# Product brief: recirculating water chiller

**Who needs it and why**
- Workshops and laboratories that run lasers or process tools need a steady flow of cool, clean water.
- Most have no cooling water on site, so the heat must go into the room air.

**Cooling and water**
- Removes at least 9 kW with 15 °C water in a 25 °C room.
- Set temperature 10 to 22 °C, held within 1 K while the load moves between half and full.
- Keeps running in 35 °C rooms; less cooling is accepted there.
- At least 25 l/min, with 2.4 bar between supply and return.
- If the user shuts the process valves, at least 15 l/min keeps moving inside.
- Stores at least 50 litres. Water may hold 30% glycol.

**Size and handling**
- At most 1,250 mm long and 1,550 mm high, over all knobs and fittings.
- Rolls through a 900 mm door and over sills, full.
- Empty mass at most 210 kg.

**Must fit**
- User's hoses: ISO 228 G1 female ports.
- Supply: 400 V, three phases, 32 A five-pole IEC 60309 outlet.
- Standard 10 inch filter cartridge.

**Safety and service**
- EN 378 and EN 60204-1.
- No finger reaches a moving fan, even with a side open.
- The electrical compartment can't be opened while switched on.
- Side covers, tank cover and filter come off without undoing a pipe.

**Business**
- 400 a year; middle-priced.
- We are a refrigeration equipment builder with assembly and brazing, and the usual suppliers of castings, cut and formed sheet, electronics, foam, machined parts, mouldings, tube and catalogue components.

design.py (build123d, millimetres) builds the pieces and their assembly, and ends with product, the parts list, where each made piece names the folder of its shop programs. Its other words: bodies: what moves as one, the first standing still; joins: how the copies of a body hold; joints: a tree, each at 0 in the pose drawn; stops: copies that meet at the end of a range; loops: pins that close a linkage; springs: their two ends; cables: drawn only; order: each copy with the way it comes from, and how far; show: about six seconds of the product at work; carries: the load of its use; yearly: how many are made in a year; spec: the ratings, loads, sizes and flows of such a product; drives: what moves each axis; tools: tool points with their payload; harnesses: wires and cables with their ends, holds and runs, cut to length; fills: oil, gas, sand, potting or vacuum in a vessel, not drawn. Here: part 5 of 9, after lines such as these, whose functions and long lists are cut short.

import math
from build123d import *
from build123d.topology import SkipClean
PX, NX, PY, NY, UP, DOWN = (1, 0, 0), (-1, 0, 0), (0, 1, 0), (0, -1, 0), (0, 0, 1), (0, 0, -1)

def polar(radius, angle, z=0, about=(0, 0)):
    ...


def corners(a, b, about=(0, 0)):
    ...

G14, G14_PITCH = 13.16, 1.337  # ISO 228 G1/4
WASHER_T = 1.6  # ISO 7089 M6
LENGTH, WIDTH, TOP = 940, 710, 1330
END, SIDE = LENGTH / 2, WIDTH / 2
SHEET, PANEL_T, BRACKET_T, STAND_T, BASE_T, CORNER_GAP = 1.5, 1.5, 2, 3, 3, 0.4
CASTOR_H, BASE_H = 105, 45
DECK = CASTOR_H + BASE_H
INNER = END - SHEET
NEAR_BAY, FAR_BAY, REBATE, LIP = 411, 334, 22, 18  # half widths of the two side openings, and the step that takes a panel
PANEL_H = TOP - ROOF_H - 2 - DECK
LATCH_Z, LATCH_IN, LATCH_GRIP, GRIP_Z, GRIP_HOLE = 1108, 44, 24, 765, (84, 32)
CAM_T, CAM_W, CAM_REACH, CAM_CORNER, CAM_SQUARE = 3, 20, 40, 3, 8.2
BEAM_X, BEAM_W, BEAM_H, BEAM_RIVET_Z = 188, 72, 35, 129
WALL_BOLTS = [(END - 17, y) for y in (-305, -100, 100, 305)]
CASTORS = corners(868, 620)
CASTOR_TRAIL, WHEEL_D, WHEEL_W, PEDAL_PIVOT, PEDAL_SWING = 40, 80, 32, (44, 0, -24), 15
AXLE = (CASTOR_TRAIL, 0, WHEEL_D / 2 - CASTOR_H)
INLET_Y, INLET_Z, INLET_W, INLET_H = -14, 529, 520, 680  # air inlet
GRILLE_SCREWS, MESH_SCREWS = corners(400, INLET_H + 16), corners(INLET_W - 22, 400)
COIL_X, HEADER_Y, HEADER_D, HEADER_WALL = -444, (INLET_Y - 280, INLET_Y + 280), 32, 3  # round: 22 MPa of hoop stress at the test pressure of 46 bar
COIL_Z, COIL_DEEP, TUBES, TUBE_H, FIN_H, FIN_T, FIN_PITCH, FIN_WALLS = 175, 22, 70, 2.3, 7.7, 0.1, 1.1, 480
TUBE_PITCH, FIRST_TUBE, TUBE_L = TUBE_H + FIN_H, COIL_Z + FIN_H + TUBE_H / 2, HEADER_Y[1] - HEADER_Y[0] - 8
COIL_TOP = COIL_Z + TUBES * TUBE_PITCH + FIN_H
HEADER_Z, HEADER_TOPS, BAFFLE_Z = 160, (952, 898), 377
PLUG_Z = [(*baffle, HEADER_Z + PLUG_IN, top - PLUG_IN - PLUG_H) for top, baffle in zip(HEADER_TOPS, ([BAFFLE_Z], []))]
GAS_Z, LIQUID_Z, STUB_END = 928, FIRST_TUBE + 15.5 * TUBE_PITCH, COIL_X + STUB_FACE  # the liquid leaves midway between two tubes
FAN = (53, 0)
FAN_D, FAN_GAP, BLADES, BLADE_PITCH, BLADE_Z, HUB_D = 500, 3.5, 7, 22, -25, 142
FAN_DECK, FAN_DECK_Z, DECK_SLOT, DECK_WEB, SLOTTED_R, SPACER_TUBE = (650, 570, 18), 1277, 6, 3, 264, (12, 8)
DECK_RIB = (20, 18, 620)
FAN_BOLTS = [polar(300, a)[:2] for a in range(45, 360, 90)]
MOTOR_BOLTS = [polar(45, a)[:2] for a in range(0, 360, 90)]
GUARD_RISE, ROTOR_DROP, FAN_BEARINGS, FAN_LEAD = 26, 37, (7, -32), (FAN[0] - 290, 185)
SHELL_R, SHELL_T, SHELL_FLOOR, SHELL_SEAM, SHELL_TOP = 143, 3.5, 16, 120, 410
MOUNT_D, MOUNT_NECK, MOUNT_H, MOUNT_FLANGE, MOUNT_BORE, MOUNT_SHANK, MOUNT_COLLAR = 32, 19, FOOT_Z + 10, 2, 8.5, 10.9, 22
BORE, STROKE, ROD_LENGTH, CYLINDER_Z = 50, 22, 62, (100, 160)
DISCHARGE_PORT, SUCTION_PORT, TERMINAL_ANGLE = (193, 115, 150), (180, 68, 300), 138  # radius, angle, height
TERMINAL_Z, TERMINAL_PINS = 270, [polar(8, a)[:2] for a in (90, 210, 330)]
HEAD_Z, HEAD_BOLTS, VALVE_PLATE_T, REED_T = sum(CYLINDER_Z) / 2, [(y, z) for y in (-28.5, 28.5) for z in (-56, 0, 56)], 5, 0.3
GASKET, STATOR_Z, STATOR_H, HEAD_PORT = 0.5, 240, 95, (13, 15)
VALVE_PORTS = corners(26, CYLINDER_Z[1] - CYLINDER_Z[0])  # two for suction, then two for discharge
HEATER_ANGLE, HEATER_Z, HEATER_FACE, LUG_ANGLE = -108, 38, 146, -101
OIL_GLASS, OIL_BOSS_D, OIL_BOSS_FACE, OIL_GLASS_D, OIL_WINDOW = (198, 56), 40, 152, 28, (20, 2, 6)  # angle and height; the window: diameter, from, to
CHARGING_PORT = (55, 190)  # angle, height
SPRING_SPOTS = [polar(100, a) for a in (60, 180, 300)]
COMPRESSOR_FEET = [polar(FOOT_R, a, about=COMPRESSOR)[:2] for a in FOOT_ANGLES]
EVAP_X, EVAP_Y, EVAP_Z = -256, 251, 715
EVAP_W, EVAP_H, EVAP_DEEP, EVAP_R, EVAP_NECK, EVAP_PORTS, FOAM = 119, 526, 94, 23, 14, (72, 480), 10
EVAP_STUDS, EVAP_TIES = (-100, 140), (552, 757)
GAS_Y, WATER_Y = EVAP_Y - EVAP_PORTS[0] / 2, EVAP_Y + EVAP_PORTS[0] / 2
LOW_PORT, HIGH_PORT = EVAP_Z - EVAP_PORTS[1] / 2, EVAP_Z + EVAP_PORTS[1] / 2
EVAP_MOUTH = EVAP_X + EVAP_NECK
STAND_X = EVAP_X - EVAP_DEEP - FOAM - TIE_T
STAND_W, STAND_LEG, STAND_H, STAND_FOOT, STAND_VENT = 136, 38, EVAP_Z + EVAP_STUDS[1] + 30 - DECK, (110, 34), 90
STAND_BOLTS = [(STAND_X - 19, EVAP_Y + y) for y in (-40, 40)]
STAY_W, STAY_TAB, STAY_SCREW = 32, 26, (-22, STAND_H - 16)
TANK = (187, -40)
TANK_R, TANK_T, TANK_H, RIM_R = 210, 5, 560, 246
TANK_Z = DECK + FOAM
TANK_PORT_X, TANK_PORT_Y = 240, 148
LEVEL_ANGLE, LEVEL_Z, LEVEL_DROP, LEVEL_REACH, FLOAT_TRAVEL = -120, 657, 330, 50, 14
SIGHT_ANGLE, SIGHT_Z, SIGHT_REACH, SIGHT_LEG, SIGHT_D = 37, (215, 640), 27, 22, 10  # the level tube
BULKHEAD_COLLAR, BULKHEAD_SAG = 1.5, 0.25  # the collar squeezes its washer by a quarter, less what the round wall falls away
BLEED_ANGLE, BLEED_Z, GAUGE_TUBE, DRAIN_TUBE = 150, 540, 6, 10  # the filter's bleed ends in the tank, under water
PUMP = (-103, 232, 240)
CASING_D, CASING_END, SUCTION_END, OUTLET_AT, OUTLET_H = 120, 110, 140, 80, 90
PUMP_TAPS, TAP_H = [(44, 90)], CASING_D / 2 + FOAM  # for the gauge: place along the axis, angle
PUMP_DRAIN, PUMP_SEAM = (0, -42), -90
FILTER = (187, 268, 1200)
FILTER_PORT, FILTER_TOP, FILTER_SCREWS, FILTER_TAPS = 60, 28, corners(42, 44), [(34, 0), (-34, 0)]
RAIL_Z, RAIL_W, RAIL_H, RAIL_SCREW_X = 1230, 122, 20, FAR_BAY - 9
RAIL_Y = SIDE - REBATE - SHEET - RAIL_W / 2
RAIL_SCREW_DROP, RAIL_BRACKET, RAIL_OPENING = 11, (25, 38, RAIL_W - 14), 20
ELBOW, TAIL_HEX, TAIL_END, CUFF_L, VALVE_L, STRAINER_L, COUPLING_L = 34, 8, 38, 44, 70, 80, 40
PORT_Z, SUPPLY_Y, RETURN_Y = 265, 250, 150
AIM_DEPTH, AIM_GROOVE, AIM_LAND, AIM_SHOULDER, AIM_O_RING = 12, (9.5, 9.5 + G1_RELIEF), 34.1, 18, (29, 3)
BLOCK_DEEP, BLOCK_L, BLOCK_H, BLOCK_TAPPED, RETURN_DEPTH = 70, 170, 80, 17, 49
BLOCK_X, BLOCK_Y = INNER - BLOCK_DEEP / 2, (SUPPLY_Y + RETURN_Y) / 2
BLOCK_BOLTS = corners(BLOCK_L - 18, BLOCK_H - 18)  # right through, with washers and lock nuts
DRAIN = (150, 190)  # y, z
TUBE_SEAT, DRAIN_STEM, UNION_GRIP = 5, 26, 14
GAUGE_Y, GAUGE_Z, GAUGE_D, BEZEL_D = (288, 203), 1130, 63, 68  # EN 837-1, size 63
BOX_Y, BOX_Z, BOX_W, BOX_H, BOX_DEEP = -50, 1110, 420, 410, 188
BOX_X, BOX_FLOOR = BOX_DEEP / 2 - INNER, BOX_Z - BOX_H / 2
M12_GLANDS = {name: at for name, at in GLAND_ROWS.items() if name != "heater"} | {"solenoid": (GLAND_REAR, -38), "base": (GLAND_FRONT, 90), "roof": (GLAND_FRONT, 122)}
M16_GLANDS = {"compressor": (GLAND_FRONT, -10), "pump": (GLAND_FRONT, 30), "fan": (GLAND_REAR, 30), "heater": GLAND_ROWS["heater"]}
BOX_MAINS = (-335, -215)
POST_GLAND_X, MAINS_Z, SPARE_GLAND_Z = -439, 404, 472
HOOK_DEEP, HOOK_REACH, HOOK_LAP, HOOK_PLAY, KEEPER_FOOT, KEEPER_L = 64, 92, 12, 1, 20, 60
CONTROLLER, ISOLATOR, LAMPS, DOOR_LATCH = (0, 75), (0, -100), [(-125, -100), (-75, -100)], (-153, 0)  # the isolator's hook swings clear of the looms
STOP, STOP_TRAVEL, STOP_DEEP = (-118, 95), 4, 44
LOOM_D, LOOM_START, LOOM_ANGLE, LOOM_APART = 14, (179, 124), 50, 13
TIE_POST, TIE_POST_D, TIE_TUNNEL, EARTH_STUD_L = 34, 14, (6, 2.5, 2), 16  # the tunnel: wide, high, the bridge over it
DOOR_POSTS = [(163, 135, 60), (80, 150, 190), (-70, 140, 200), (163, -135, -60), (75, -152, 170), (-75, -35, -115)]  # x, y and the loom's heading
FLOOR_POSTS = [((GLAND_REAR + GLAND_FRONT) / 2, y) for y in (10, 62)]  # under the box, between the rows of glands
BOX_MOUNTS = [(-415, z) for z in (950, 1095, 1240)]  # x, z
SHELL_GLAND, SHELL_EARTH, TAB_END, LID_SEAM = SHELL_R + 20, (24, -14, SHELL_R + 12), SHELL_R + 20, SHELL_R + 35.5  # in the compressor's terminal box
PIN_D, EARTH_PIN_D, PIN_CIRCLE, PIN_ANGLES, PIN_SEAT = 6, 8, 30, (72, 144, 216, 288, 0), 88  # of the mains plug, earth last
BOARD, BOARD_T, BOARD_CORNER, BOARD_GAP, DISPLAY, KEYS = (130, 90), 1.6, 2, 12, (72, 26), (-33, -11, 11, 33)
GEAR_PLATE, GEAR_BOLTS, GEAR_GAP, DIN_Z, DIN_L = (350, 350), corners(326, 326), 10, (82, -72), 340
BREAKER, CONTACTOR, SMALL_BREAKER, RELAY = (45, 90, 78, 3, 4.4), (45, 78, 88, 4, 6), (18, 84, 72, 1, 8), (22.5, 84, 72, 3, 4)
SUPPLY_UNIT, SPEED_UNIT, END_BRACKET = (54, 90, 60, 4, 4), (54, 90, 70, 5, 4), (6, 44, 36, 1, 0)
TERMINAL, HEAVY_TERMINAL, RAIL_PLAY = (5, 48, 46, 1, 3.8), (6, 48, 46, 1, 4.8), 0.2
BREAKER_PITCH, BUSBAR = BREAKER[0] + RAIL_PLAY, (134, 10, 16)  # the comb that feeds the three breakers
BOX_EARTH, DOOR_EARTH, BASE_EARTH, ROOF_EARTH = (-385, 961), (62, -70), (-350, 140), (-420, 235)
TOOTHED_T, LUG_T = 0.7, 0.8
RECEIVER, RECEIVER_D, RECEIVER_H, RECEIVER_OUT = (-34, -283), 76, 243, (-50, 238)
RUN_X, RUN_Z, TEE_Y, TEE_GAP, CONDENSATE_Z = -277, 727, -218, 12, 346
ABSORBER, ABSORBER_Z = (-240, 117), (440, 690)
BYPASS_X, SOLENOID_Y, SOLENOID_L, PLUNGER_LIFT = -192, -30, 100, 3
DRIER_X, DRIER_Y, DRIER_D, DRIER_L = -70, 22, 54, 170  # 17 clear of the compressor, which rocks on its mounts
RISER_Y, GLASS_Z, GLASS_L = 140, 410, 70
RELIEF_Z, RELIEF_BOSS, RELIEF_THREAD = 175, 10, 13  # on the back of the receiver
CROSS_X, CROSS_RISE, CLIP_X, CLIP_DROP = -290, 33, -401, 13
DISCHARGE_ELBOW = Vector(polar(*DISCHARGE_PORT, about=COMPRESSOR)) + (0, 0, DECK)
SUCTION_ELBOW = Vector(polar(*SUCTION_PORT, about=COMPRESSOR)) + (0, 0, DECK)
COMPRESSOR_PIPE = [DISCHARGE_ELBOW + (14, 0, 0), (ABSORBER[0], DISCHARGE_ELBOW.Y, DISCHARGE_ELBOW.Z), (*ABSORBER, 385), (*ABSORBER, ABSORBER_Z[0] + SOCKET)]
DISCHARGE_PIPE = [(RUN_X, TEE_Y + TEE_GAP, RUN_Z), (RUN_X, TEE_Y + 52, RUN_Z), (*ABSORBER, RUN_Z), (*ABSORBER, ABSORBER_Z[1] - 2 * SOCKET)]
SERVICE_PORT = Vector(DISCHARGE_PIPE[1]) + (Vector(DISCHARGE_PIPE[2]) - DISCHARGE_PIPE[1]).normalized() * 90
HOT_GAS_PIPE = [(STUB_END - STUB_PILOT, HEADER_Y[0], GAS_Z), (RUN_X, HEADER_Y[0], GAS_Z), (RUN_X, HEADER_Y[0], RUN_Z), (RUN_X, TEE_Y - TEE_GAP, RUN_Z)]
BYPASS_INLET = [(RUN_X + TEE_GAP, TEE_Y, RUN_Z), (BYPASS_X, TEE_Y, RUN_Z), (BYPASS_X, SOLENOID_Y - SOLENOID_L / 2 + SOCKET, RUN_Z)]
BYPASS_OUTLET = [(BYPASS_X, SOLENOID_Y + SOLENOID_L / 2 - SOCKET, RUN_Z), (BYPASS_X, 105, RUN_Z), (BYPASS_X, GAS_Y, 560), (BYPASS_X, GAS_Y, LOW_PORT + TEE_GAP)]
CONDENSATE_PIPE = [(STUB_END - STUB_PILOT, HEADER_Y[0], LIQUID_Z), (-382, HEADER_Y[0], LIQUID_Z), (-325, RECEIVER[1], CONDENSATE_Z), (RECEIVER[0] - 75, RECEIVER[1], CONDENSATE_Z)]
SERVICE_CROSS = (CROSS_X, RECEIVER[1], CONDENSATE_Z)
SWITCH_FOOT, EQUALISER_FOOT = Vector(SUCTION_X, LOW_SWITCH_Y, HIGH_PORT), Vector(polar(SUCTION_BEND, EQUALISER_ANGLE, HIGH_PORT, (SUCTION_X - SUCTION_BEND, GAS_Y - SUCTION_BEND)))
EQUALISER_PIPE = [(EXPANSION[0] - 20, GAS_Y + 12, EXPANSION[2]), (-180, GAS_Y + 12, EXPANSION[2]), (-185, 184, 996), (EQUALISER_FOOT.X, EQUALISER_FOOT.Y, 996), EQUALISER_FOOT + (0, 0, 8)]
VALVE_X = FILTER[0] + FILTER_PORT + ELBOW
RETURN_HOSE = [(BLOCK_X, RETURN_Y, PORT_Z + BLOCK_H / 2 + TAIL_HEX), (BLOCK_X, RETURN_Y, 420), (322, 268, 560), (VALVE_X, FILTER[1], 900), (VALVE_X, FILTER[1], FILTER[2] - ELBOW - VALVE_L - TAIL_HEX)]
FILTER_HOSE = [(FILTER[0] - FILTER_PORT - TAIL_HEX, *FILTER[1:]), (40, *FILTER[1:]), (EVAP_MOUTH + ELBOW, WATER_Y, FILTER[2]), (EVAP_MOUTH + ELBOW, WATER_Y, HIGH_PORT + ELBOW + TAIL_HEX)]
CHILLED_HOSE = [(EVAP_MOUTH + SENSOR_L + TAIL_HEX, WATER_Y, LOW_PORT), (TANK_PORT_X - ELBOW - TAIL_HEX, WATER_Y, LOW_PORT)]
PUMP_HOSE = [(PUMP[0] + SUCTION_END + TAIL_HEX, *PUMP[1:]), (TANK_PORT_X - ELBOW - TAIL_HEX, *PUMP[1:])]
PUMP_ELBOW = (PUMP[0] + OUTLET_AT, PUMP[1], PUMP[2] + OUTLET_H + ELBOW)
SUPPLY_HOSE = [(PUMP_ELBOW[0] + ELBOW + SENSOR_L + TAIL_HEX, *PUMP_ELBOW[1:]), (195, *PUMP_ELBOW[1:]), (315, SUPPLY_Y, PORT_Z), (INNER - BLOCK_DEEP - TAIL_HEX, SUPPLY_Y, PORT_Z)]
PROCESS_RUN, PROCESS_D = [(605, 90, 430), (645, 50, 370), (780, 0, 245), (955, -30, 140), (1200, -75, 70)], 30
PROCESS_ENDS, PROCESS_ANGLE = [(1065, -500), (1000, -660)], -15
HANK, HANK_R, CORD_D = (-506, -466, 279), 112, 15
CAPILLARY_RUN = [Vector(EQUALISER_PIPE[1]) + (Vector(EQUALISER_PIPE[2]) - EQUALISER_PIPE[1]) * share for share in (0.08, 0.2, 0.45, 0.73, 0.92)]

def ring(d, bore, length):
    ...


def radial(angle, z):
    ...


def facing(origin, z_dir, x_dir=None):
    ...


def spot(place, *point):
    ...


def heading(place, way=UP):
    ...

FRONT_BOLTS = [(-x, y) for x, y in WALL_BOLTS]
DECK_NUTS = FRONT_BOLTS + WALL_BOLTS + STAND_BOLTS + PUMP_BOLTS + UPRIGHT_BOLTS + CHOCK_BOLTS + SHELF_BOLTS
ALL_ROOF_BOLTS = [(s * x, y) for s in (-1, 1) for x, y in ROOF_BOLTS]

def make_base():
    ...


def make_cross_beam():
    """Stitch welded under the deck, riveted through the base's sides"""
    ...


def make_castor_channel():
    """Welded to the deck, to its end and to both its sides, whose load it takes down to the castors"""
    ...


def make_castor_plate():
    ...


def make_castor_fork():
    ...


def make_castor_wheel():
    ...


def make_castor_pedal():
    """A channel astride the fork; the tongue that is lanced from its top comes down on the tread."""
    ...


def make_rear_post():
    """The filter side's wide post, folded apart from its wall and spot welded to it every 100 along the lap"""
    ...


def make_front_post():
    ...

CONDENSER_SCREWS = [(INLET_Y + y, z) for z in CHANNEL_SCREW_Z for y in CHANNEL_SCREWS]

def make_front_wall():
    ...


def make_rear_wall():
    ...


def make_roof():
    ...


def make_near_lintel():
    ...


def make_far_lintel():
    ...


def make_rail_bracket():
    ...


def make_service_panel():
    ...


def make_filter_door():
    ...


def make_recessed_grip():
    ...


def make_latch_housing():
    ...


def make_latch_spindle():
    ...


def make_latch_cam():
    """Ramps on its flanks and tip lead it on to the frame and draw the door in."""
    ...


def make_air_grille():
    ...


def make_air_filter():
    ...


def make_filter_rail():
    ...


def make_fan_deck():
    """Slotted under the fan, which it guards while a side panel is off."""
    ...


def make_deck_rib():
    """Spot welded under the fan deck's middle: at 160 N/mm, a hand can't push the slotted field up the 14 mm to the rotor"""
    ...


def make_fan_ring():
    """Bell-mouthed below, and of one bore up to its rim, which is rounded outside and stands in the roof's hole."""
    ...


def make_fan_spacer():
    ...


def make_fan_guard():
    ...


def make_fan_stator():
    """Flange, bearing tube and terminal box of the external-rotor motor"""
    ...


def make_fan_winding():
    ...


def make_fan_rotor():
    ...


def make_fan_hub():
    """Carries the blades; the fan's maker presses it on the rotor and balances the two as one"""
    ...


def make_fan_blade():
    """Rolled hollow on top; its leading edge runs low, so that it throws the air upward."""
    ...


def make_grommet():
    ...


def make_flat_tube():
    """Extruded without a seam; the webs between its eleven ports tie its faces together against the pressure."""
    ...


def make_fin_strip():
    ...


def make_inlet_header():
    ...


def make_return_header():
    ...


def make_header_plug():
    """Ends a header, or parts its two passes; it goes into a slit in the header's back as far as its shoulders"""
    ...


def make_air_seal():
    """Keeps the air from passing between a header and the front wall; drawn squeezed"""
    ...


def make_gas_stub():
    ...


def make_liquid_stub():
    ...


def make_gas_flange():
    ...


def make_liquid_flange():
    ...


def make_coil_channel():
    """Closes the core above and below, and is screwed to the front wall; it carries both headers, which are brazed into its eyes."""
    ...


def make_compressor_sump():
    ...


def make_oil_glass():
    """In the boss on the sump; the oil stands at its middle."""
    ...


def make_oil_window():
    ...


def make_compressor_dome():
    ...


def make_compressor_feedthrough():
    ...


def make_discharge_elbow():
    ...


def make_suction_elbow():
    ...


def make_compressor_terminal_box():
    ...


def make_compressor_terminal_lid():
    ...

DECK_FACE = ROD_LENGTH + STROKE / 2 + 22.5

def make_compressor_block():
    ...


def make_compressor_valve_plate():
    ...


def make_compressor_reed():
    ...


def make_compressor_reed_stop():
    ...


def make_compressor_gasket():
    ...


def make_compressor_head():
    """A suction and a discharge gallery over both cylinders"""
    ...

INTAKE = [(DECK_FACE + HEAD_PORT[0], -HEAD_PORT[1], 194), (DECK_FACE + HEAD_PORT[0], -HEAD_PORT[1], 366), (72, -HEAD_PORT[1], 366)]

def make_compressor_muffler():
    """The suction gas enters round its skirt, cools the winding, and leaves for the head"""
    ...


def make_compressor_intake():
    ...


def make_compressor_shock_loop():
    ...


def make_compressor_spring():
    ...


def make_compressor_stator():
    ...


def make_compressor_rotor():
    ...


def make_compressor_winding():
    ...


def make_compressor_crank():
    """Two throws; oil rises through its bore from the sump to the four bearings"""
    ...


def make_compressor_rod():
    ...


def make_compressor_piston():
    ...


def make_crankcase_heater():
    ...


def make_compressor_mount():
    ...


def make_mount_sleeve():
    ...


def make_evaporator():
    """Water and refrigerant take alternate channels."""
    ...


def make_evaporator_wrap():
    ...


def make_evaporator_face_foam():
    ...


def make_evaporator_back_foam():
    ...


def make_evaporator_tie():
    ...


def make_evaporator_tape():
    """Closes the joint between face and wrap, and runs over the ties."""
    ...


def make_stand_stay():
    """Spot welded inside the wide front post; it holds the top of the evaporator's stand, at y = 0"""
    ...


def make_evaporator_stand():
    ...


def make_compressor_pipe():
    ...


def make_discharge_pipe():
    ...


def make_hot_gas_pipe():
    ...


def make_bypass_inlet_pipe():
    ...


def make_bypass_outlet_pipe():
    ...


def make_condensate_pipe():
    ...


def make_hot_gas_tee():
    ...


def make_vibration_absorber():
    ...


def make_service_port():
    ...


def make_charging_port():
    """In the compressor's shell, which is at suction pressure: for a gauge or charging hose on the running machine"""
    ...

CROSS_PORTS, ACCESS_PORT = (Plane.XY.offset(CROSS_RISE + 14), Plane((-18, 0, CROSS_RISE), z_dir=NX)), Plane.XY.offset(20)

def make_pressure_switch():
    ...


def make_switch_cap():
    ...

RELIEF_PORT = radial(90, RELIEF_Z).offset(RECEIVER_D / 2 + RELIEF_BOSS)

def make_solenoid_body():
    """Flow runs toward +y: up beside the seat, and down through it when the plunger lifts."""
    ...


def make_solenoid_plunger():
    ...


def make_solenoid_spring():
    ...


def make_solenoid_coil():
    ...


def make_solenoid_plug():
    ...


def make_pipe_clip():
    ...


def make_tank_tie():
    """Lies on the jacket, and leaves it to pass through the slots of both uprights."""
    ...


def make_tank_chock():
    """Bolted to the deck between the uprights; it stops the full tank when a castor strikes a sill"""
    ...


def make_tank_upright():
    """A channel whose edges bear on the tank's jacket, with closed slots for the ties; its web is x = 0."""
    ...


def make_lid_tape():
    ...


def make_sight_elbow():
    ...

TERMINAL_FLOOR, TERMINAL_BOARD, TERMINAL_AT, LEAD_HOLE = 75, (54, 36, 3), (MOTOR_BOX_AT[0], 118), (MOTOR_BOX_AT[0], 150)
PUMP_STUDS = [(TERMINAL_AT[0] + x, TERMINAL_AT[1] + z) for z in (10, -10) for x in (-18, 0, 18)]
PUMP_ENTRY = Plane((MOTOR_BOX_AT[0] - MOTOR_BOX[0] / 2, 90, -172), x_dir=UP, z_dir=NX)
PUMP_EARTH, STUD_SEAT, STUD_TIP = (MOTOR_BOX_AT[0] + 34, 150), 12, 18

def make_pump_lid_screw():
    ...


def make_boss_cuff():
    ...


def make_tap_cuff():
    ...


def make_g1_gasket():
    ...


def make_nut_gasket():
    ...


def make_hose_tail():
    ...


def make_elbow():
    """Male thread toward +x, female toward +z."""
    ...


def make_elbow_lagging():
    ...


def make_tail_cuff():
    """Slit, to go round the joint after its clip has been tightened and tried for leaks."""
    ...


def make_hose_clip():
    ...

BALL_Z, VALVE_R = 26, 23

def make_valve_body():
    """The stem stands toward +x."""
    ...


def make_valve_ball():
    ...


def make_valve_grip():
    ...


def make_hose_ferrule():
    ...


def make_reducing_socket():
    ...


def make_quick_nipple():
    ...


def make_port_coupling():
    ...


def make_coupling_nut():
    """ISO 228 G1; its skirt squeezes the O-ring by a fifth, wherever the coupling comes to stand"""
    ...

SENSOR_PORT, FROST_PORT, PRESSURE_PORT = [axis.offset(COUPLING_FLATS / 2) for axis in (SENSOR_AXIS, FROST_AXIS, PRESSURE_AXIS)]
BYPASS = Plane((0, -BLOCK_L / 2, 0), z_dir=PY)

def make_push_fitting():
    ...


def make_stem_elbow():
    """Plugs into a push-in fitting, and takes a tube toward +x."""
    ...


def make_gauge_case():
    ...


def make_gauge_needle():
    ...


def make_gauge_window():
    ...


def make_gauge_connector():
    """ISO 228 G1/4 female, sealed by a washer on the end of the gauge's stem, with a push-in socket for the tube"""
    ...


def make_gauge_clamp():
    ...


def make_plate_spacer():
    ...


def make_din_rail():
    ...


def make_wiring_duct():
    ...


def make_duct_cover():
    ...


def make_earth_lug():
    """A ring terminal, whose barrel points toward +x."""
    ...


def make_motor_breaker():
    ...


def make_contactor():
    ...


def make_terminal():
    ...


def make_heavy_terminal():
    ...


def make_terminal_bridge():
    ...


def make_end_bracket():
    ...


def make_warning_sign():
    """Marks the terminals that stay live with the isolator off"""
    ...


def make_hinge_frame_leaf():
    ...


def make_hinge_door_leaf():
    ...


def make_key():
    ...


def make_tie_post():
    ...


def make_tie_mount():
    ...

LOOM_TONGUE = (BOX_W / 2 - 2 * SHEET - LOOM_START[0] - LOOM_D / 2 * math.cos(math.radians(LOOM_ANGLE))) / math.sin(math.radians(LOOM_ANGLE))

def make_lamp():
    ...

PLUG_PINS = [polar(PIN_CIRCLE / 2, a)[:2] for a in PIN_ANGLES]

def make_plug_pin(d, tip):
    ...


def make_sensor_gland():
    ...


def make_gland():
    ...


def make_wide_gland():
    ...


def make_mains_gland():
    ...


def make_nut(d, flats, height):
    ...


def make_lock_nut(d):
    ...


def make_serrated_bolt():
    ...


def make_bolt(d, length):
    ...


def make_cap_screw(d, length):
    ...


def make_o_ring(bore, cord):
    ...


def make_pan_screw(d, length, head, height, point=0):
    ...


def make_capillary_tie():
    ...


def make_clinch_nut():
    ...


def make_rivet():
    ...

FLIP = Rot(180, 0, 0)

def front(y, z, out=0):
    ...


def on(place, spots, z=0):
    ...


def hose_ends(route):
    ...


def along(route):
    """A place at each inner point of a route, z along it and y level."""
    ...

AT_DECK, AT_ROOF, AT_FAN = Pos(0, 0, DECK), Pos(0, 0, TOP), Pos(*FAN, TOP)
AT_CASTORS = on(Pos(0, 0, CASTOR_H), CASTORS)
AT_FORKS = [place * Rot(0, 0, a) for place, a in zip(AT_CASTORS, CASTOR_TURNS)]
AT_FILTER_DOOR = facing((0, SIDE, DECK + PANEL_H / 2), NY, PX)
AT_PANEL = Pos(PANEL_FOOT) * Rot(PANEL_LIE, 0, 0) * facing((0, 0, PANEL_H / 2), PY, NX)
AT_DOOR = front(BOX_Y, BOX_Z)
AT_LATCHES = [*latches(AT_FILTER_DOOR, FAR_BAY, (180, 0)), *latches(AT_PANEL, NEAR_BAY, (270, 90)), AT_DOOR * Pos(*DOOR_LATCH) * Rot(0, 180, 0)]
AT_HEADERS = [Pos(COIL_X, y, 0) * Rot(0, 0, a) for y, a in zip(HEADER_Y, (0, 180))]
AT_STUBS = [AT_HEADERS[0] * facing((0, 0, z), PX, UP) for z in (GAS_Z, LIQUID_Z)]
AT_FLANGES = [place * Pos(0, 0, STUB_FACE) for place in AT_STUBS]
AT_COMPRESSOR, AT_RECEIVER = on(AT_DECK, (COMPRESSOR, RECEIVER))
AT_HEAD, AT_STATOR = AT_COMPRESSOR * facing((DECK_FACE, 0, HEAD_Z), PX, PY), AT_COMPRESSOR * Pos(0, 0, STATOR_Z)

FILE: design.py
AT_FEEDTHROUGH = AT_COMPRESSOR * radial(TERMINAL_ANGLE, TERMINAL_Z).location
ROD_ANGLE = math.degrees(math.asin(STROKE / 2 / ROD_LENGTH))
AT_RODS = [AT_COMPRESSOR * Pos(0, s * STROKE / 2, z) * Rot(0, 0, -s * ROD_ANGLE) for z, s in zip(CYLINDER_Z, (1, -1))]
AT_EVAPORATOR = facing((EVAP_X, EVAP_Y, EVAP_Z), PX, PY)
AT_SOLENOID, AT_CROSS, AT_ACCESS = Pos(BYPASS_X, SOLENOID_Y, RUN_Z), Pos(SERVICE_CROSS), facing(SWITCH_FOOT, UP, PY)
AT_DRIER, AT_GLASS = facing((DRIER_X, DRIER_Y, RECEIVER_OUT[1]), PY), Pos(DRIER_X, RISER_Y, GLASS_Z) * Rot(0, 0, 90)
AT_TRANSMITTER, AT_HIGH_SWITCH = [AT_CROSS * mouth.location for mouth in CROSS_PORTS]
AT_RELIEF = AT_RECEIVER * RELIEF_PORT.offset(RELIEF_THREAD - RELIEF_BOSS).location
AT_LOW_SWITCH = AT_ACCESS * ACCESS_PORT.location
AT_HEATER = AT_COMPRESSOR * radial(HEATER_ANGLE, HEATER_Z).location
AT_OIL_GLASS, AT_CHARGING_PORT = [AT_COMPRESSOR * radial(*at).offset(out).location for at, out in ((OIL_GLASS, OIL_BOSS_FACE), (CHARGING_PORT, SHELL_R))]
AT_STAY = Pos(STAND_X + STAY_SCREW[0], EVAP_Y + STAND_W / 2, DECK + STAY_SCREW[1])
AT_TANK, AT_LID = Pos(*TANK, TANK_Z), Pos(*TANK, TANK_Z + TANK_H)
AT_LEVEL = Pos(polar(TANK_R, LEVEL_ANGLE, LEVEL_Z, TANK)) * Rot(0, 0, LEVEL_ANGLE)
AT_SIGHT = [facing(polar(TANK_R, SIGHT_ANGLE, z, TANK), polar(1, SIGHT_ANGLE), way) for z, way in zip(SIGHT_Z, (UP, DOWN))]
AT_BLEED = facing(polar(TANK_R, BLEED_ANGLE, BLEED_Z, TANK), polar(1, BLEED_ANGLE), UP)
UNDER_COLLAR, INSIDE_TANK = Pos(0, 0, -BULKHEAD_SAG), Pos(0, 0, -TANK_T - BULKHEAD_SAG) * FLIP
AT_PUMP, AT_FILTER, AT_BLOCK = facing(PUMP, PX, PY), Pos(FILTER), Pos(BLOCK_X, BLOCK_Y, PORT_Z)
AT_BYPASS, AT_PUMP_GLAND = AT_BLOCK * BYPASS.location, AT_PUMP * PUMP_ENTRY.location
AT_DRAIN = facing((END, *DRAIN), PX)
AT_BLOCK_BOLTS, AT_BLOCK_NUTS = [[facing((x, BLOCK_Y + y, PORT_Z + z), way) for y, z in BLOCK_BOLTS] for x, way in ((END, PX), (INNER - BLOCK_DEEP, NX))]
AT_TAILS = [place for route in (RETURN_HOSE, FILTER_HOSE, CHILLED_HOSE, PUMP_HOSE, SUPPLY_HOSE) for place in hose_ends(route)]
WORM_WAYS = [NX, PY, NY, *[PY] * 6, UP]  # where the driver comes from: through the filter door, but for the clips at the port block and under the rail
AT_CLIPS = [facing(place.position, heading(place), Vector(way).cross(Vector(heading(place)))) for place, way in zip(AT_TAILS, WORM_WAYS)]
FILTER_TAIL = 2
CUFFED_TAILS = [k for k in range(len(AT_TAILS)) if k != FILTER_TAIL]
AT_ELBOWS = [facing((VALVE_X, *FILTER[1:]), DOWN, NX), facing((EVAP_MOUTH + ELBOW, WATER_Y, HIGH_PORT), UP, NX), facing((TANK_PORT_X, WATER_Y, LOW_PORT), NX, NY),
             facing((TANK_PORT_X, *PUMP[1:]), NX, NY), facing(PUMP_ELBOW, PX, DOWN)]
AT_COUPLINGS = [facing(mouth, PX, PY) for mouth in ((EVAP_MOUTH, WATER_Y, LOW_PORT), (PUMP_ELBOW[0] + ELBOW, *PUMP_ELBOW[1:]))]
AT_FLOW_SWITCH, AT_WATER_SWITCH = [place * port.location for place, port in zip(AT_COUPLINGS, (SENSOR_PORT, PRESSURE_PORT))]
AT_FROST, AT_PORTS = AT_COUPLINGS[0] * FROST_PORT.location, [facing((INNER, y, PORT_Z), PX) for y in (SUPPLY_Y, RETURN_Y)]
AT_TAPS = [*on(AT_FILTER, FILTER_TAPS, FILTER_TOP), *[AT_PUMP * radial(a, z).offset(TAP_H).location for z, a in PUMP_TAPS]]
AT_PUMP_DRAIN, AT_UNION = AT_PUMP * Pos(*PUMP_DRAIN, CASING_END), AT_DRAIN * Pos(0, 0, -DRAIN_STEM)
AT_STEM_ELBOWS = [place * Rot(0, 0, a) for place, a in zip(AT_TAPS, (215, 185))]
PORT_ELBOWS = [(INNER + COUPLING_L + ELBOW, y, PORT_Z) for y in (SUPPLY_Y, RETURN_Y)]
AT_ENDS = [facing((x, y, VALVE_R), polar(1, PROCESS_ANGLE), UP) for x, y in PROCESS_ENDS]
AT_STRAINER = AT_ENDS[0] * Pos(0, 0, -STRAINER_L) * Rot(0, 0, 90)
AT_REDUCERS = [AT_STRAINER * FLIP, AT_ENDS[1] * FLIP]
AT_VALVES = [facing((VALVE_X, FILTER[1], FILTER[2] - ELBOW), DOWN, PX), *AT_ENDS]
AT_BALLS = [place * Pos(0, 0, BALL_Z) * Rot(a, 0, 0) for place, a in zip(AT_VALVES, (0, -90, -90))]
AT_FERRULES = [*[Pos(corner) * Pos(0, 0, ELBOW) for corner in PORT_ELBOWS], *[place * Pos(0, 0, VALVE_L) for place in AT_ENDS]]
AT_GAUGES = [front(y, GAUGE_Z) for y in GAUGE_Y]
AT_BOX = front(BOX_Y, BOX_Z, -SHEET - BOX_DEEP)
AT_GEAR = AT_BOX * Pos(0, 0, SHEET + GEAR_GAP + BRACKET_T)
AT_UPPER_RAIL, AT_LOWER_RAIL = on(AT_GEAR, [(0, z) for z in DIN_Z])
# Along the rails from the hinge side: 24 V and sensors first, then the three motor starters, the first two over their own glands
POWER_SUPPLY, PHASE_MONITOR, CONTROL_BREAKER, BREAKERS, FAN_CONTROLLER = 122, 83, 62, [30 - k * BREAKER_PITCH for k in range(3)], -120
END_BRACKETS = [(FAN_CONTROLLER - (SPEED_UNIT[0] + END_BRACKET[0]) / 2, DIN_Z[0]), (POWER_SUPPLY + (SUPPLY_UNIT[0] + END_BRACKET[0]) / 2, DIN_Z[0])]
LOWER_KINDS = {"Earth terminal": HEAVY_TERMINAL, "Mains terminal": HEAVY_TERMINAL, "Terminal": TERMINAL, "Contactor": CONTACTOR}
LOWER_ROW = [("Earth terminal", 2), ("Mains terminal", 4), ("Terminal", 2), ("Earth terminal", 1), ("Terminal", 8), ("Earth terminal", 1), ("Terminal", 12),
             ("Earth terminal", 2), ("Contactor", 3), ("Earth terminal", 3)]  # the earth terminals are screwed to the rail, and are its end stops


def in_a_row(row, edge):
    places = {piece: [] for piece in LOWER_KINDS}
    for piece in [piece for piece, count in row for _ in range(count)]:
        places[piece].append(edge - LOWER_KINDS[piece][0] / 2)
        edge -= LOWER_KINDS[piece][0] + RAIL_PLAY
    return places


LOWER_PLACES = in_a_row(LOWER_ROW, DIN_L / 2 - 2)
EARTHS, MAINS_TERMINALS, TERMINALS, CONTACTORS = LOWER_PLACES.values()
AT_SIGNS = [AT_LOWER_RAIL * Pos(sum(MAINS_TERMINALS) / len(MAINS_TERMINALS), 0, HEAVY_TERMINAL[2]), AT_DOOR * Pos(-45, -146, -SHEET) * FLIP]
BRIDGED = (12, 14)  # each with the next terminal: they put the three safety switches in series
AT_BOARD = AT_DOOR * Pos(*CONTROLLER, -BOARD_GAP)
AT_ISOLATOR, AT_STOP = on(AT_DOOR, (ISOLATOR, STOP))
AT_TIE_POSTS = [*[AT_DOOR * Pos(x, y, -SHEET) * Rot(0, 0, a) * FLIP for x, y, a in DOOR_POSTS], *[facing((x, y, BOX_FLOOR), DOWN, PY) for x, y in FLOOR_POSTS]]
AT_TIE_MOUNTS = [facing((x, BOX_Y + BOX_W / 2, z), PY, UP) for x, z in BOX_MOUNTS]
AT_LOOMS = AT_GEAR * Pos(LOOM_START[0], 0, LOOM_START[1]) * Rot(0, -LOOM_ANGLE, 0)
AT_LOOM_BRACKET = AT_LOOMS * Pos(LOOM_D / 2, 0, -LOOM_TONGUE) * Rot(0, LOOM_ANGLE, 0)
AT_HOOK, AT_FRAME = AT_ISOLATOR * Pos(0, 0, -HOOK_DEEP) * FLIP, AT_DOOR * Pos(0, 0, SHEET - LATCH_GRIP) * FLIP
AT_GLANDS = {name: Pos(x, y, BOX_FLOOR) * FLIP for name, (x, y) in (M12_GLANDS | M16_GLANDS).items()}
AT_GLANDS |= {"spare": facing((POST_GLAND_X, SHEET - SIDE, SPARE_GLAND_Z), PY, PX), "shell": AT_FEEDTHROUGH * facing((0, 48, SHELL_GLAND), PY, PX)}
GLAND_KINDS = {"Twin gland": ["heater"], "Sensor gland": list(M12_GLANDS), "Gland": ["pump", "fan", "spare"], "Wide gland": ["compressor", "shell"]}
AT_GLAND_NUTS = {name: place * Pos(0, 0, -2.5 if name == "shell" else -SHEET) * FLIP for name, place in AT_GLANDS.items()}
AT_RINGS = [AT_FEEDTHROUGH * Pos(SHELL_EARTH), *[AT_PUMP * facing((x, TERMINAL_FLOOR + STUD_SEAT, -z), PY, PX) for x, z in (*PUMP_STUDS[:3], PUMP_EARTH)]]
AT_MAINS = [Pos(*BOX_MAINS, BOX_FLOOR) * FLIP, facing((POST_GLAND_X, -SIDE, MAINS_Z), NY, PX)]  # dome outside, to leave the cord room past the header
EARTHED = {"Electrical box": SHEET, "Control door": SHEET, "Base": BASE_T, "Roof": SHEET}
AT_STUDS = [facing((BOX_EARTH[0], BOX_Y - BOX_W / 2, BOX_EARTH[1]), PY, UP), AT_DOOR * facing((*DOOR_EARTH, 0), DOWN, NY), facing((*BASE_EARTH, DECK - BASE_T), UP, NX),
            facing((*ROOF_EARTH, TOP), DOWN, NY)]
AT_LUGS = [place * Pos(0, 0, t + TOOTHED_T) for place, t in zip(AT_STUDS, EARTHED.values())]
AT_HOSE_TIES = [place * Rot(0, 0, 25) for place in along(PROCESS_RUN)]
AT_EQUALISER_TOP = facing((Vector(EQUALISER_PIPE[2]) + EQUALISER_PIPE[3]) / 2, Vector(EQUALISER_PIPE[3]) - EQUALISER_PIPE[2], DOWN)
AT_PIPE_TIES = [place * Pos(2, 0) for place in (*[place * Rot(0, 0, -90) for place in along(CAPILLARY_RUN)], AT_EQUALISER_TOP)]
AT_PLUG = facing((-558, -542, 422), (-3, 2, -2), (2, 5, 2))
AT_PINS = [AT_PLUG * Pos(*pin) * Rot(0, 0, a) for pin, a in zip(PLUG_PINS, PIN_ANGLES)]
AT_HANK = facing(HANK, (-4, -5, -4), (-21, 4, 16))

if __name__ == "__main__":
    bolt, short_bolt, long_bolt, foot_bolt = make_bolt(6, 16), make_serrated_bolt(), make_bolt(6, 65), make_bolt(8, 40)
    nut, guard_nut, lock_nut, weld_nut, clinch_nut, rivet = make_nut(6, 10, 5.2), make_lock_nut(6), make_lock_nut(8), make_nut(12, 19, 10), make_clinch_nut(), make_rivet()
    screw, board_screw, casing_screw = make_pan_screw(4.2, 9.5, 8, 3.4, 3.4), make_pan_screw(3, 6, 5.6, 2.4), make_cap_screw(6, 30)
    gland_nut, mains_nut, panel_nut, gauge_nut = make_nut(16, 20, 5), make_nut(25, 30, 6), make_nut(22, 27, 5), make_nut(G14, 19, 6)
    cross_beam, castor_channel, rail_bracket, grip = make_cross_beam(), make_castor_channel(), make_rail_bracket(), make_recessed_grip()
    castor_plate, castor_fork, castor_wheel, castor_pedal = make_castor_plate(), make_castor_fork(), make_castor_wheel(), make_castor_pedal()
    latch_housing, latch_spindle, latch_cam = make_latch_housing(), make_latch_spindle(), make_latch_cam()
    fan_spacer, fan_blade, grommet = make_fan_spacer(), make_fan_blade(), make_grommet()
    flat_tube, fin_strip, header_plug, coil_channel = make_flat_tube(), make_fin_strip(), make_header_plug(), make_coil_channel()
    spring, con_rod, piston, mount, mount_sleeve = make_compressor_spring(), make_compressor_rod(), make_compressor_piston(), make_compressor_mount(), make_mount_sleeve()
    evaporator_tie, pressure_switch, tank_tie, upright, lid_tape = make_evaporator_tie(), make_pressure_switch(), make_tank_tie(), make_tank_upright(), make_lid_tape()
    tail, clip, cuff = make_hose_tail(), make_hose_clip(), make_tail_cuff()
    elbow, elbow_lagging, push_fitting, coupling = make_elbow(), make_elbow_lagging(), make_push_fitting(), make_port_coupling()

    valve_body, valve_ball, valve_grip, ferrule = make_valve_body(), make_valve_ball(), make_valve_grip(), make_hose_ferrule()
    gauge_case, needle, window, gauge_clamp = make_gauge_case(), make_gauge_needle(), make_gauge_window(), make_gauge_clamp()
    stud, standoff, plate_spacer, din_rail, duct = ring(6, 0, 20), ring(4.2, 3, BOARD_GAP), make_plate_spacer(), make_din_rail(), make_wiring_duct()
    breaker, contactor, terminal, small_gland, mains_gland = make_motor_breaker(), make_contactor(), make_terminal(), make_gland(), make_mains_gland()
    frame_leaf, door_leaf, key, lamp = make_hinge_frame_leaf(), make_hinge_door_leaf(), make_key(), make_lamp()
    pump_bearing, fan_bearing = ring(40, 17, 12), ring(35, 15, 11)  # sizes 6203 and 6202
    reed, head_screw, end_turns, air_seal = make_compressor_reed(), make_cap_screw(6, 40), make_compressor_winding(), make_air_seal()
    earth_stud, earth_lug, toothed_washer, switch_cap = ring(6, 0, EARTH_STUD_L), make_earth_lug(), ring(11, 6.4, TOOTHED_T), make_switch_cap()
    boss_cuff, tap_cuff, long_screw, level_washer = make_boss_cuff(), make_tap_cuff(), make_pan_screw(4.2, 13, 8, 3.4, 3.4), ring(23, 16, 2)
    washer, gasket, chock, reed_stop = ring(12, 6.4, WASHER_T), make_g1_gasket(), make_tank_chock(), make_compressor_reed_stop()
    block_bolt, gauge_connector, gauge_washer = make_bolt(6, 90), make_gauge_connector(), ring(11, 5, 2)
    capillary_tie, flange_screw, sight_elbow = make_capillary_tie(), make_cap_screw(5, 16), make_sight_elbow()
    stem_elbow, reducer, quick_nipple, duct_cover, end_stop = make_stem_elbow(), make_reducing_socket(), make_quick_nipple(), make_duct_cover(), make_end_bracket()
    phase_pin, tie_post, tie_mount, heavy_terminal, bridge = make_plug_pin(PIN_D, 138), make_tie_post(), make_tie_mount(), make_heavy_terminal(), make_terminal_bridge()
    sensor_gland, sensor_nut, wide_gland, ring_nut, pump_lid_screw = make_sensor_gland(), make_nut(12, 17, 5), make_wide_gland(), make_nut(4, 7, 3.2), make_pump_lid_screw()
    coupling_ring, coupling_nut, nut_gasket = make_o_ring(*AIM_O_RING), make_coupling_nut(), make_nut_gasket()
    warning_sign = make_warning_sign()
    assembly = Compound(children=[
        AT_DECK * make_base(),  # Base-1
        *[Pos(x, 0, DECK - BASE_T - BEAM_H) * cross_beam for x in (-BEAM_X, BEAM_X)],  # Cross beam
        *[facing((x, y, BEAM_RIVET_Z), (0, y, 0)) * rivet for x, y in corners(2 * BEAM_X, WIDTH)],  # Beam rivet
        *[Rot(0, 0, a) * Pos(CASTORS[-1][0], 0, CASTOR_H) * castor_channel for a in (180, 0)],  # Castor channel
        *[place * FLIP * clinch_nut for place in on(AT_DECK, DECK_NUTS, -BASE_T)],  # Deck nut
        *[place * Pos(0, 0, BASE_T) * weld_nut for place in AT_CASTORS],  # Castor nut
        *[place * castor_plate for place in AT_CASTORS],  # Castor plate
        *[place * castor_fork for place in AT_FORKS],  # Castor fork
        *[place * facing(AXLE, PY) * castor_wheel for place in AT_FORKS],  # Castor wheel
        *[place * Pos(PEDAL_PIVOT) * castor_pedal for place in AT_FORKS],  # Castor pedal

        Pos(-END, 0, DECK) * make_front_wall(),  # Front wall-1
        Pos(END, 0, DECK) * make_rear_wall(),  # Rear wall-1
        Pos(-END, 0, DECK) * make_front_post(),  # Front post-1
        Pos(END, 0, DECK) * make_rear_post(),  # Rear post-1
        *[place * toothed_washer for place in on(AT_DECK, FRONT_BOLTS + WALL_BOLTS, SHEET)],  # Wall washer
        *[place * bolt for place in on(AT_DECK, FRONT_BOLTS + WALL_BOLTS, SHEET + TOOTHED_T)],  # Wall bolt
        *[place * FLIP * clinch_nut for place in on(AT_ROOF, ALL_ROOF_BOLTS, -2 * SHEET)],  # Roof nut
        AT_ROOF * make_roof(),  # Roof-1
        *[place * washer for place in on(AT_ROOF, ALL_ROOF_BOLTS)],  # Roof washer
        *[place * bolt for place in on(AT_ROOF, ALL_ROOF_BOLTS, WASHER_T)],  # Roof bolt
        Pos(0, REBATE - SIDE, TOP - SHEET) * make_near_lintel(),  # Near lintel-1
        Pos(0, SIDE - REBATE, TOP - SHEET) * Rot(0, 0, 180) * make_far_lintel(),  # Far lintel-1
        *[Pos(s * INNER, RAIL_Y, RAIL_Z - BRACKET_T) * Rot(0, 0, s * 90) * rail_bracket for s in (-1, 1)],  # Rail bracket
        Pos(0, RAIL_Y, RAIL_Z) * make_filter_rail(),  # Filter rail-1
        *[facing((s * RAIL_SCREW_X, SIDE - REBATE, RAIL_Z - RAIL_SCREW_DROP), PY) * screw for s in (-1, 1)],  # Rail screw
        AT_FILTER_DOOR * make_filter_door(),  # Filter door-1
        AT_PANEL * make_service_panel(),  # Service panel-1
        *[place * Pos(0, GRIP_Z - DECK - PANEL_H / 2) * grip for place in (AT_FILTER_DOOR, AT_PANEL)],  # Recessed grip
        *[place * latch_housing for place in AT_LATCHES],  # Latch housing
        *[place * latch_spindle for place in AT_LATCHES],  # Latch spindle
        *[place * Pos(0, 0, t) * panel_nut for place, t in zip(AT_LATCHES, [PANEL_T] * 4 + [SHEET])],  # Latch nut
        *[place * Pos(0, 0, LATCH_GRIP) * latch_cam for place in AT_LATCHES],  # Latch cam
        *[place * Pos(0, 0, LATCH_GRIP + CAM_T) * short_bolt for place in AT_LATCHES],  # Cam bolt
        front(INLET_Y, INLET_Z) * make_air_grille(),  # Air grille-1
        front(INLET_Y, INLET_Z) * make_air_filter(),  # Air filter-1
        *[place * screw for place in on(front(INLET_Y, INLET_Z), GRILLE_SCREWS, SHEET)],  # Grille screw
        *[place * screw for place in on(front(INLET_Y, INLET_Z), MESH_SCREWS, SHEET)],  # Air filter screw

        Pos(*FAN, FAN_DECK_Z) * make_fan_deck(),  # Fan deck-1
        Pos(*FAN, FAN_DECK_Z) * Pos(0, -DECK_RIB[0] / 2) * make_deck_rib(),  # Deck rib-1
        Pos(*FAN, FAN_DECK_Z + SHEET) * make_fan_ring(),  # Fan ring-1
        *[place * fan_spacer for place in on(Pos(*FAN, FAN_DECK_Z), FAN_BOLTS, SHEET)],  # Fan spacer
        AT_FAN * make_fan_guard(),  # Fan guard-1
        *[place * toothed_washer for place in on(AT_FAN, FAN_BOLTS, 3)],  # Guard washer
        *[place * long_bolt for place in on(AT_FAN, FAN_BOLTS, 3 + TOOTHED_T)],  # Guard bolt
        *[place * FLIP * guard_nut for place in on(Pos(*FAN, FAN_DECK_Z), FAN_BOLTS)],  # Guard nut
        AT_FAN * make_fan_stator(),  # Fan stator-1
        *[AT_FAN * Pos(0, 0, z) * fan_bearing for z in FAN_BEARINGS],  # Fan bearing
        AT_FAN * make_fan_winding(),  # Fan winding-1
        AT_FAN * make_fan_rotor(),  # Fan rotor-1
        *[place * toothed_washer for place in on(AT_FAN, MOTOR_BOLTS, GUARD_RISE + 3)],  # Toothed washer
        *[place * bolt for place in on(AT_FAN, MOTOR_BOLTS, GUARD_RISE + 3 + TOOTHED_T)],  # Fan motor bolt
        AT_FAN * make_fan_hub(),  # Fan hub-1
        *[AT_FAN * Rot(0, 0, k * 360 / BLADES) * Pos(0, 0, BLADE_Z) * Rot(-BLADE_PITCH, 0, 0) * fan_blade for k in range(BLADES)],  # Fan blade
        *[Pos(*FAN_LEAD, z) * grommet for z in (TOP, FAN_DECK_Z + SHEET)],  # Grommet

        *[Pos(COIL_X, INLET_Y, FIRST_TUBE + k * TUBE_PITCH) * flat_tube for k in range(TUBES)],  # Flat tube
        *[Pos(COIL_X + COIL_DEEP / 2, INLET_Y - (FIN_WALLS - 1) * FIN_PITCH / 2, COIL_Z + k * TUBE_PITCH) * Rot(0, 0, 90) * fin_strip for k in range(TUBES + 1)],  # Fin strip
        AT_HEADERS[0] * Pos(0, 0, HEADER_Z) * make_inlet_header(),  # Inlet header-1
        AT_HEADERS[1] * Pos(0, 0, HEADER_Z) * make_return_header(),  # Return header-1
        *[place * Pos(0, 0, z) * header_plug for place, heights in zip(AT_HEADERS, PLUG_Z) for z in heights],  # Header plug
        AT_STUBS[0] * make_gas_stub(),  # Gas stub-1
        AT_STUBS[1] * make_liquid_stub(),  # Liquid stub-1
        Pos(COIL_X, INLET_Y, COIL_Z) * FLIP * coil_channel,  # Coil channel-1
        Pos(COIL_X, INLET_Y, COIL_TOP) * coil_channel,  # Coil channel-2
        *[front(y, z) * screw for y, z in CONDENSER_SCREWS],  # Condenser screw
        *[Pos(COIL_X, y) * air_seal for y in HEADER_Y],  # Air seal

        AT_COMPRESSOR * make_compressor_sump(),  # Compressor sump-1
        AT_COMPRESSOR * make_compressor_dome(),  # Compressor dome-1
        AT_COMPRESSOR * make_compressor_terminal_box(),  # Compressor terminal box-1
        AT_FEEDTHROUGH * make_compressor_terminal_lid(),  # Compressor terminal lid-1
        Pos(DISCHARGE_ELBOW) * make_discharge_elbow(),  # Discharge elbow-1
        Pos(SUCTION_ELBOW) * make_suction_elbow(),  # Suction elbow-1
        *[place * spring for place in on(AT_COMPRESSOR, SPRING_SPOTS, 50)],  # Compressor spring
        AT_COMPRESSOR * make_compressor_block(),  # Compressor block-1
        AT_HEAD * make_compressor_valve_plate(),  # Compressor valve plate-1
        *[place * reed for place in on(AT_HEAD, VALVE_PORTS[:2], -REED_T) + on(AT_HEAD, VALVE_PORTS[2:], VALVE_PLATE_T)],  # Compressor reed
        *[place * reed_stop for place in on(AT_HEAD, VALVE_PORTS[2:], VALVE_PLATE_T + REED_T)],  # Compressor reed stop
        AT_HEAD * make_compressor_gasket(),  # Compressor gasket-1
        AT_HEAD * make_compressor_head(),  # Compressor head-1
        *[place * head_screw for place in on(AT_HEAD, HEAD_BOLTS, 26)],  # Compressor head screw
        AT_COMPRESSOR * Pos(DECK_FACE + 13, 15, 194) * make_compressor_shock_loop(),  # Compressor shock loop-1
        AT_STATOR * make_compressor_stator(),  # Compressor stator-1
        *[AT_STATOR * end * end_turns for end in (FLIP, Pos(0, 0, STATOR_H))],  # Compressor winding
        AT_FEEDTHROUGH * make_compressor_feedthrough(),  # Compressor feedthrough-1
        AT_COMPRESSOR * make_compressor_muffler(),  # Compressor muffler-1
        AT_COMPRESSOR * Pos(INTAKE[0]) * make_compressor_intake(),  # Compressor intake-1
        AT_STATOR * make_compressor_rotor(),  # Compressor rotor-1
        AT_COMPRESSOR * make_compressor_crank(),  # Compressor crank-1
        *[place * con_rod for place in AT_RODS],  # Compressor rod
        *[Pos(spot(place, ROD_LENGTH, 0, 0)) * piston for place in AT_RODS],  # Compressor piston
        AT_HEATER * make_crankcase_heater(),  # Crankcase heater-1
        AT_OIL_GLASS * make_oil_glass(),  # Oil glass-1
        AT_OIL_GLASS * make_oil_window(),  # Oil window-1
        AT_CHARGING_PORT * make_charging_port(),  # Charging port-1
        *[place * mount for place in on(AT_DECK, COMPRESSOR_FEET)],  # Compressor mount
        *[place * mount_sleeve for place in on(AT_DECK, COMPRESSOR_FEET)],  # Mount sleeve
        *[place * FLIP * foot_bolt for place in on(AT_DECK, COMPRESSOR_FEET, -BASE_T)],  # Mount bolt
        *[place * lock_nut for place in on(AT_DECK, COMPRESSOR_FEET, MOUNT_H + MOUNT_FLANGE)],  # Mount nut

        AT_EVAPORATOR * make_evaporator(),  # Evaporator-1
        AT_EVAPORATOR * make_evaporator_wrap(),  # Evaporator wrap-1
        AT_EVAPORATOR * make_evaporator_face_foam(),  # Evaporator face foam-1
        AT_EVAPORATOR * Pos(0, 0, -EVAP_DEEP - FOAM) * make_evaporator_back_foam(),  # Evaporator back foam-1
        *[Pos(EVAP_X - EVAP_DEEP / 2, EVAP_Y, z) * evaporator_tie for z in EVAP_TIES],  # Evaporator tie
        AT_EVAPORATOR * make_evaporator_tape(),  # Evaporator tape-1
        Pos(STAND_X, EVAP_Y, DECK) * make_evaporator_stand(),  # Evaporator stand-1
        AT_STAY * make_stand_stay(),  # Stand stay-1
        AT_STAY * facing((0, -STAND_T, 0), NY) * screw,  # Stay screw-1
        *[facing((STAND_X - STAND_T, EVAP_Y, EVAP_Z + z), NX) * lock_nut for z in EVAP_STUDS],  # Evaporator nut
        *[place * washer for place in on(AT_DECK, STAND_BOLTS, STAND_T)],  # Stand washer
        *[place * bolt for place in on(AT_DECK, STAND_BOLTS, STAND_T + WASHER_T)],  # Stand bolt

        Pos(COMPRESSOR_PIPE[0]) * make_compressor_pipe(),  # Compressor pipe-1
        Pos(*ABSORBER, sum(ABSORBER_Z) / 2) * make_vibration_absorber(),  # Vibration absorber-1
        Pos(DISCHARGE_PIPE[0]) * make_discharge_pipe(),  # Discharge pipe-1
        facing(SERVICE_PORT, UP, SERVICE_PORT - DISCHARGE_PIPE[1]) * make_service_port(),  # Service port-1
        facing((RUN_X, TEE_Y, RUN_Z), PY, PX) * make_hot_gas_tee(),  # Hot gas tee-1
        Pos(HOT_GAS_PIPE[0]) * make_hot_gas_pipe(),  # Hot gas pipe-1
        Pos(CLIP_X, HEADER_Y[0], GAS_Z) * make_pipe_clip(),  # Pipe clip-1
        facing((CLIP_X, REBATE - SIDE, GAS_Z - CLIP_DROP), NY) * screw,  # Clip screw-1
        Pos(BYPASS_INLET[0]) * make_bypass_inlet_pipe(),  # Bypass inlet pipe-1
        AT_SOLENOID * make_solenoid_body(),  # Solenoid body-1
        AT_SOLENOID * Pos(0, 0, 7) * make_solenoid_plunger(),  # Solenoid plunger-1
        AT_SOLENOID * Pos(0, 0, 32) * make_solenoid_spring(),  # Solenoid spring-1
        AT_SOLENOID * make_solenoid_coil(),  # Solenoid coil-1
        AT_SOLENOID * make_solenoid_plug(),  # Solenoid plug-1
        Pos(BYPASS_OUTLET[0]) * make_bypass_outlet_pipe(),  # Bypass outlet pipe-1
        Pos(CONDENSATE_PIPE[0]) * make_condensate_pipe(),  # Condensate pipe-1
        AT_FLANGES[0] * make_gas_flange(),  # Gas flange-1
        AT_FLANGES[1] * make_liquid_flange(),  # Liquid flange-1
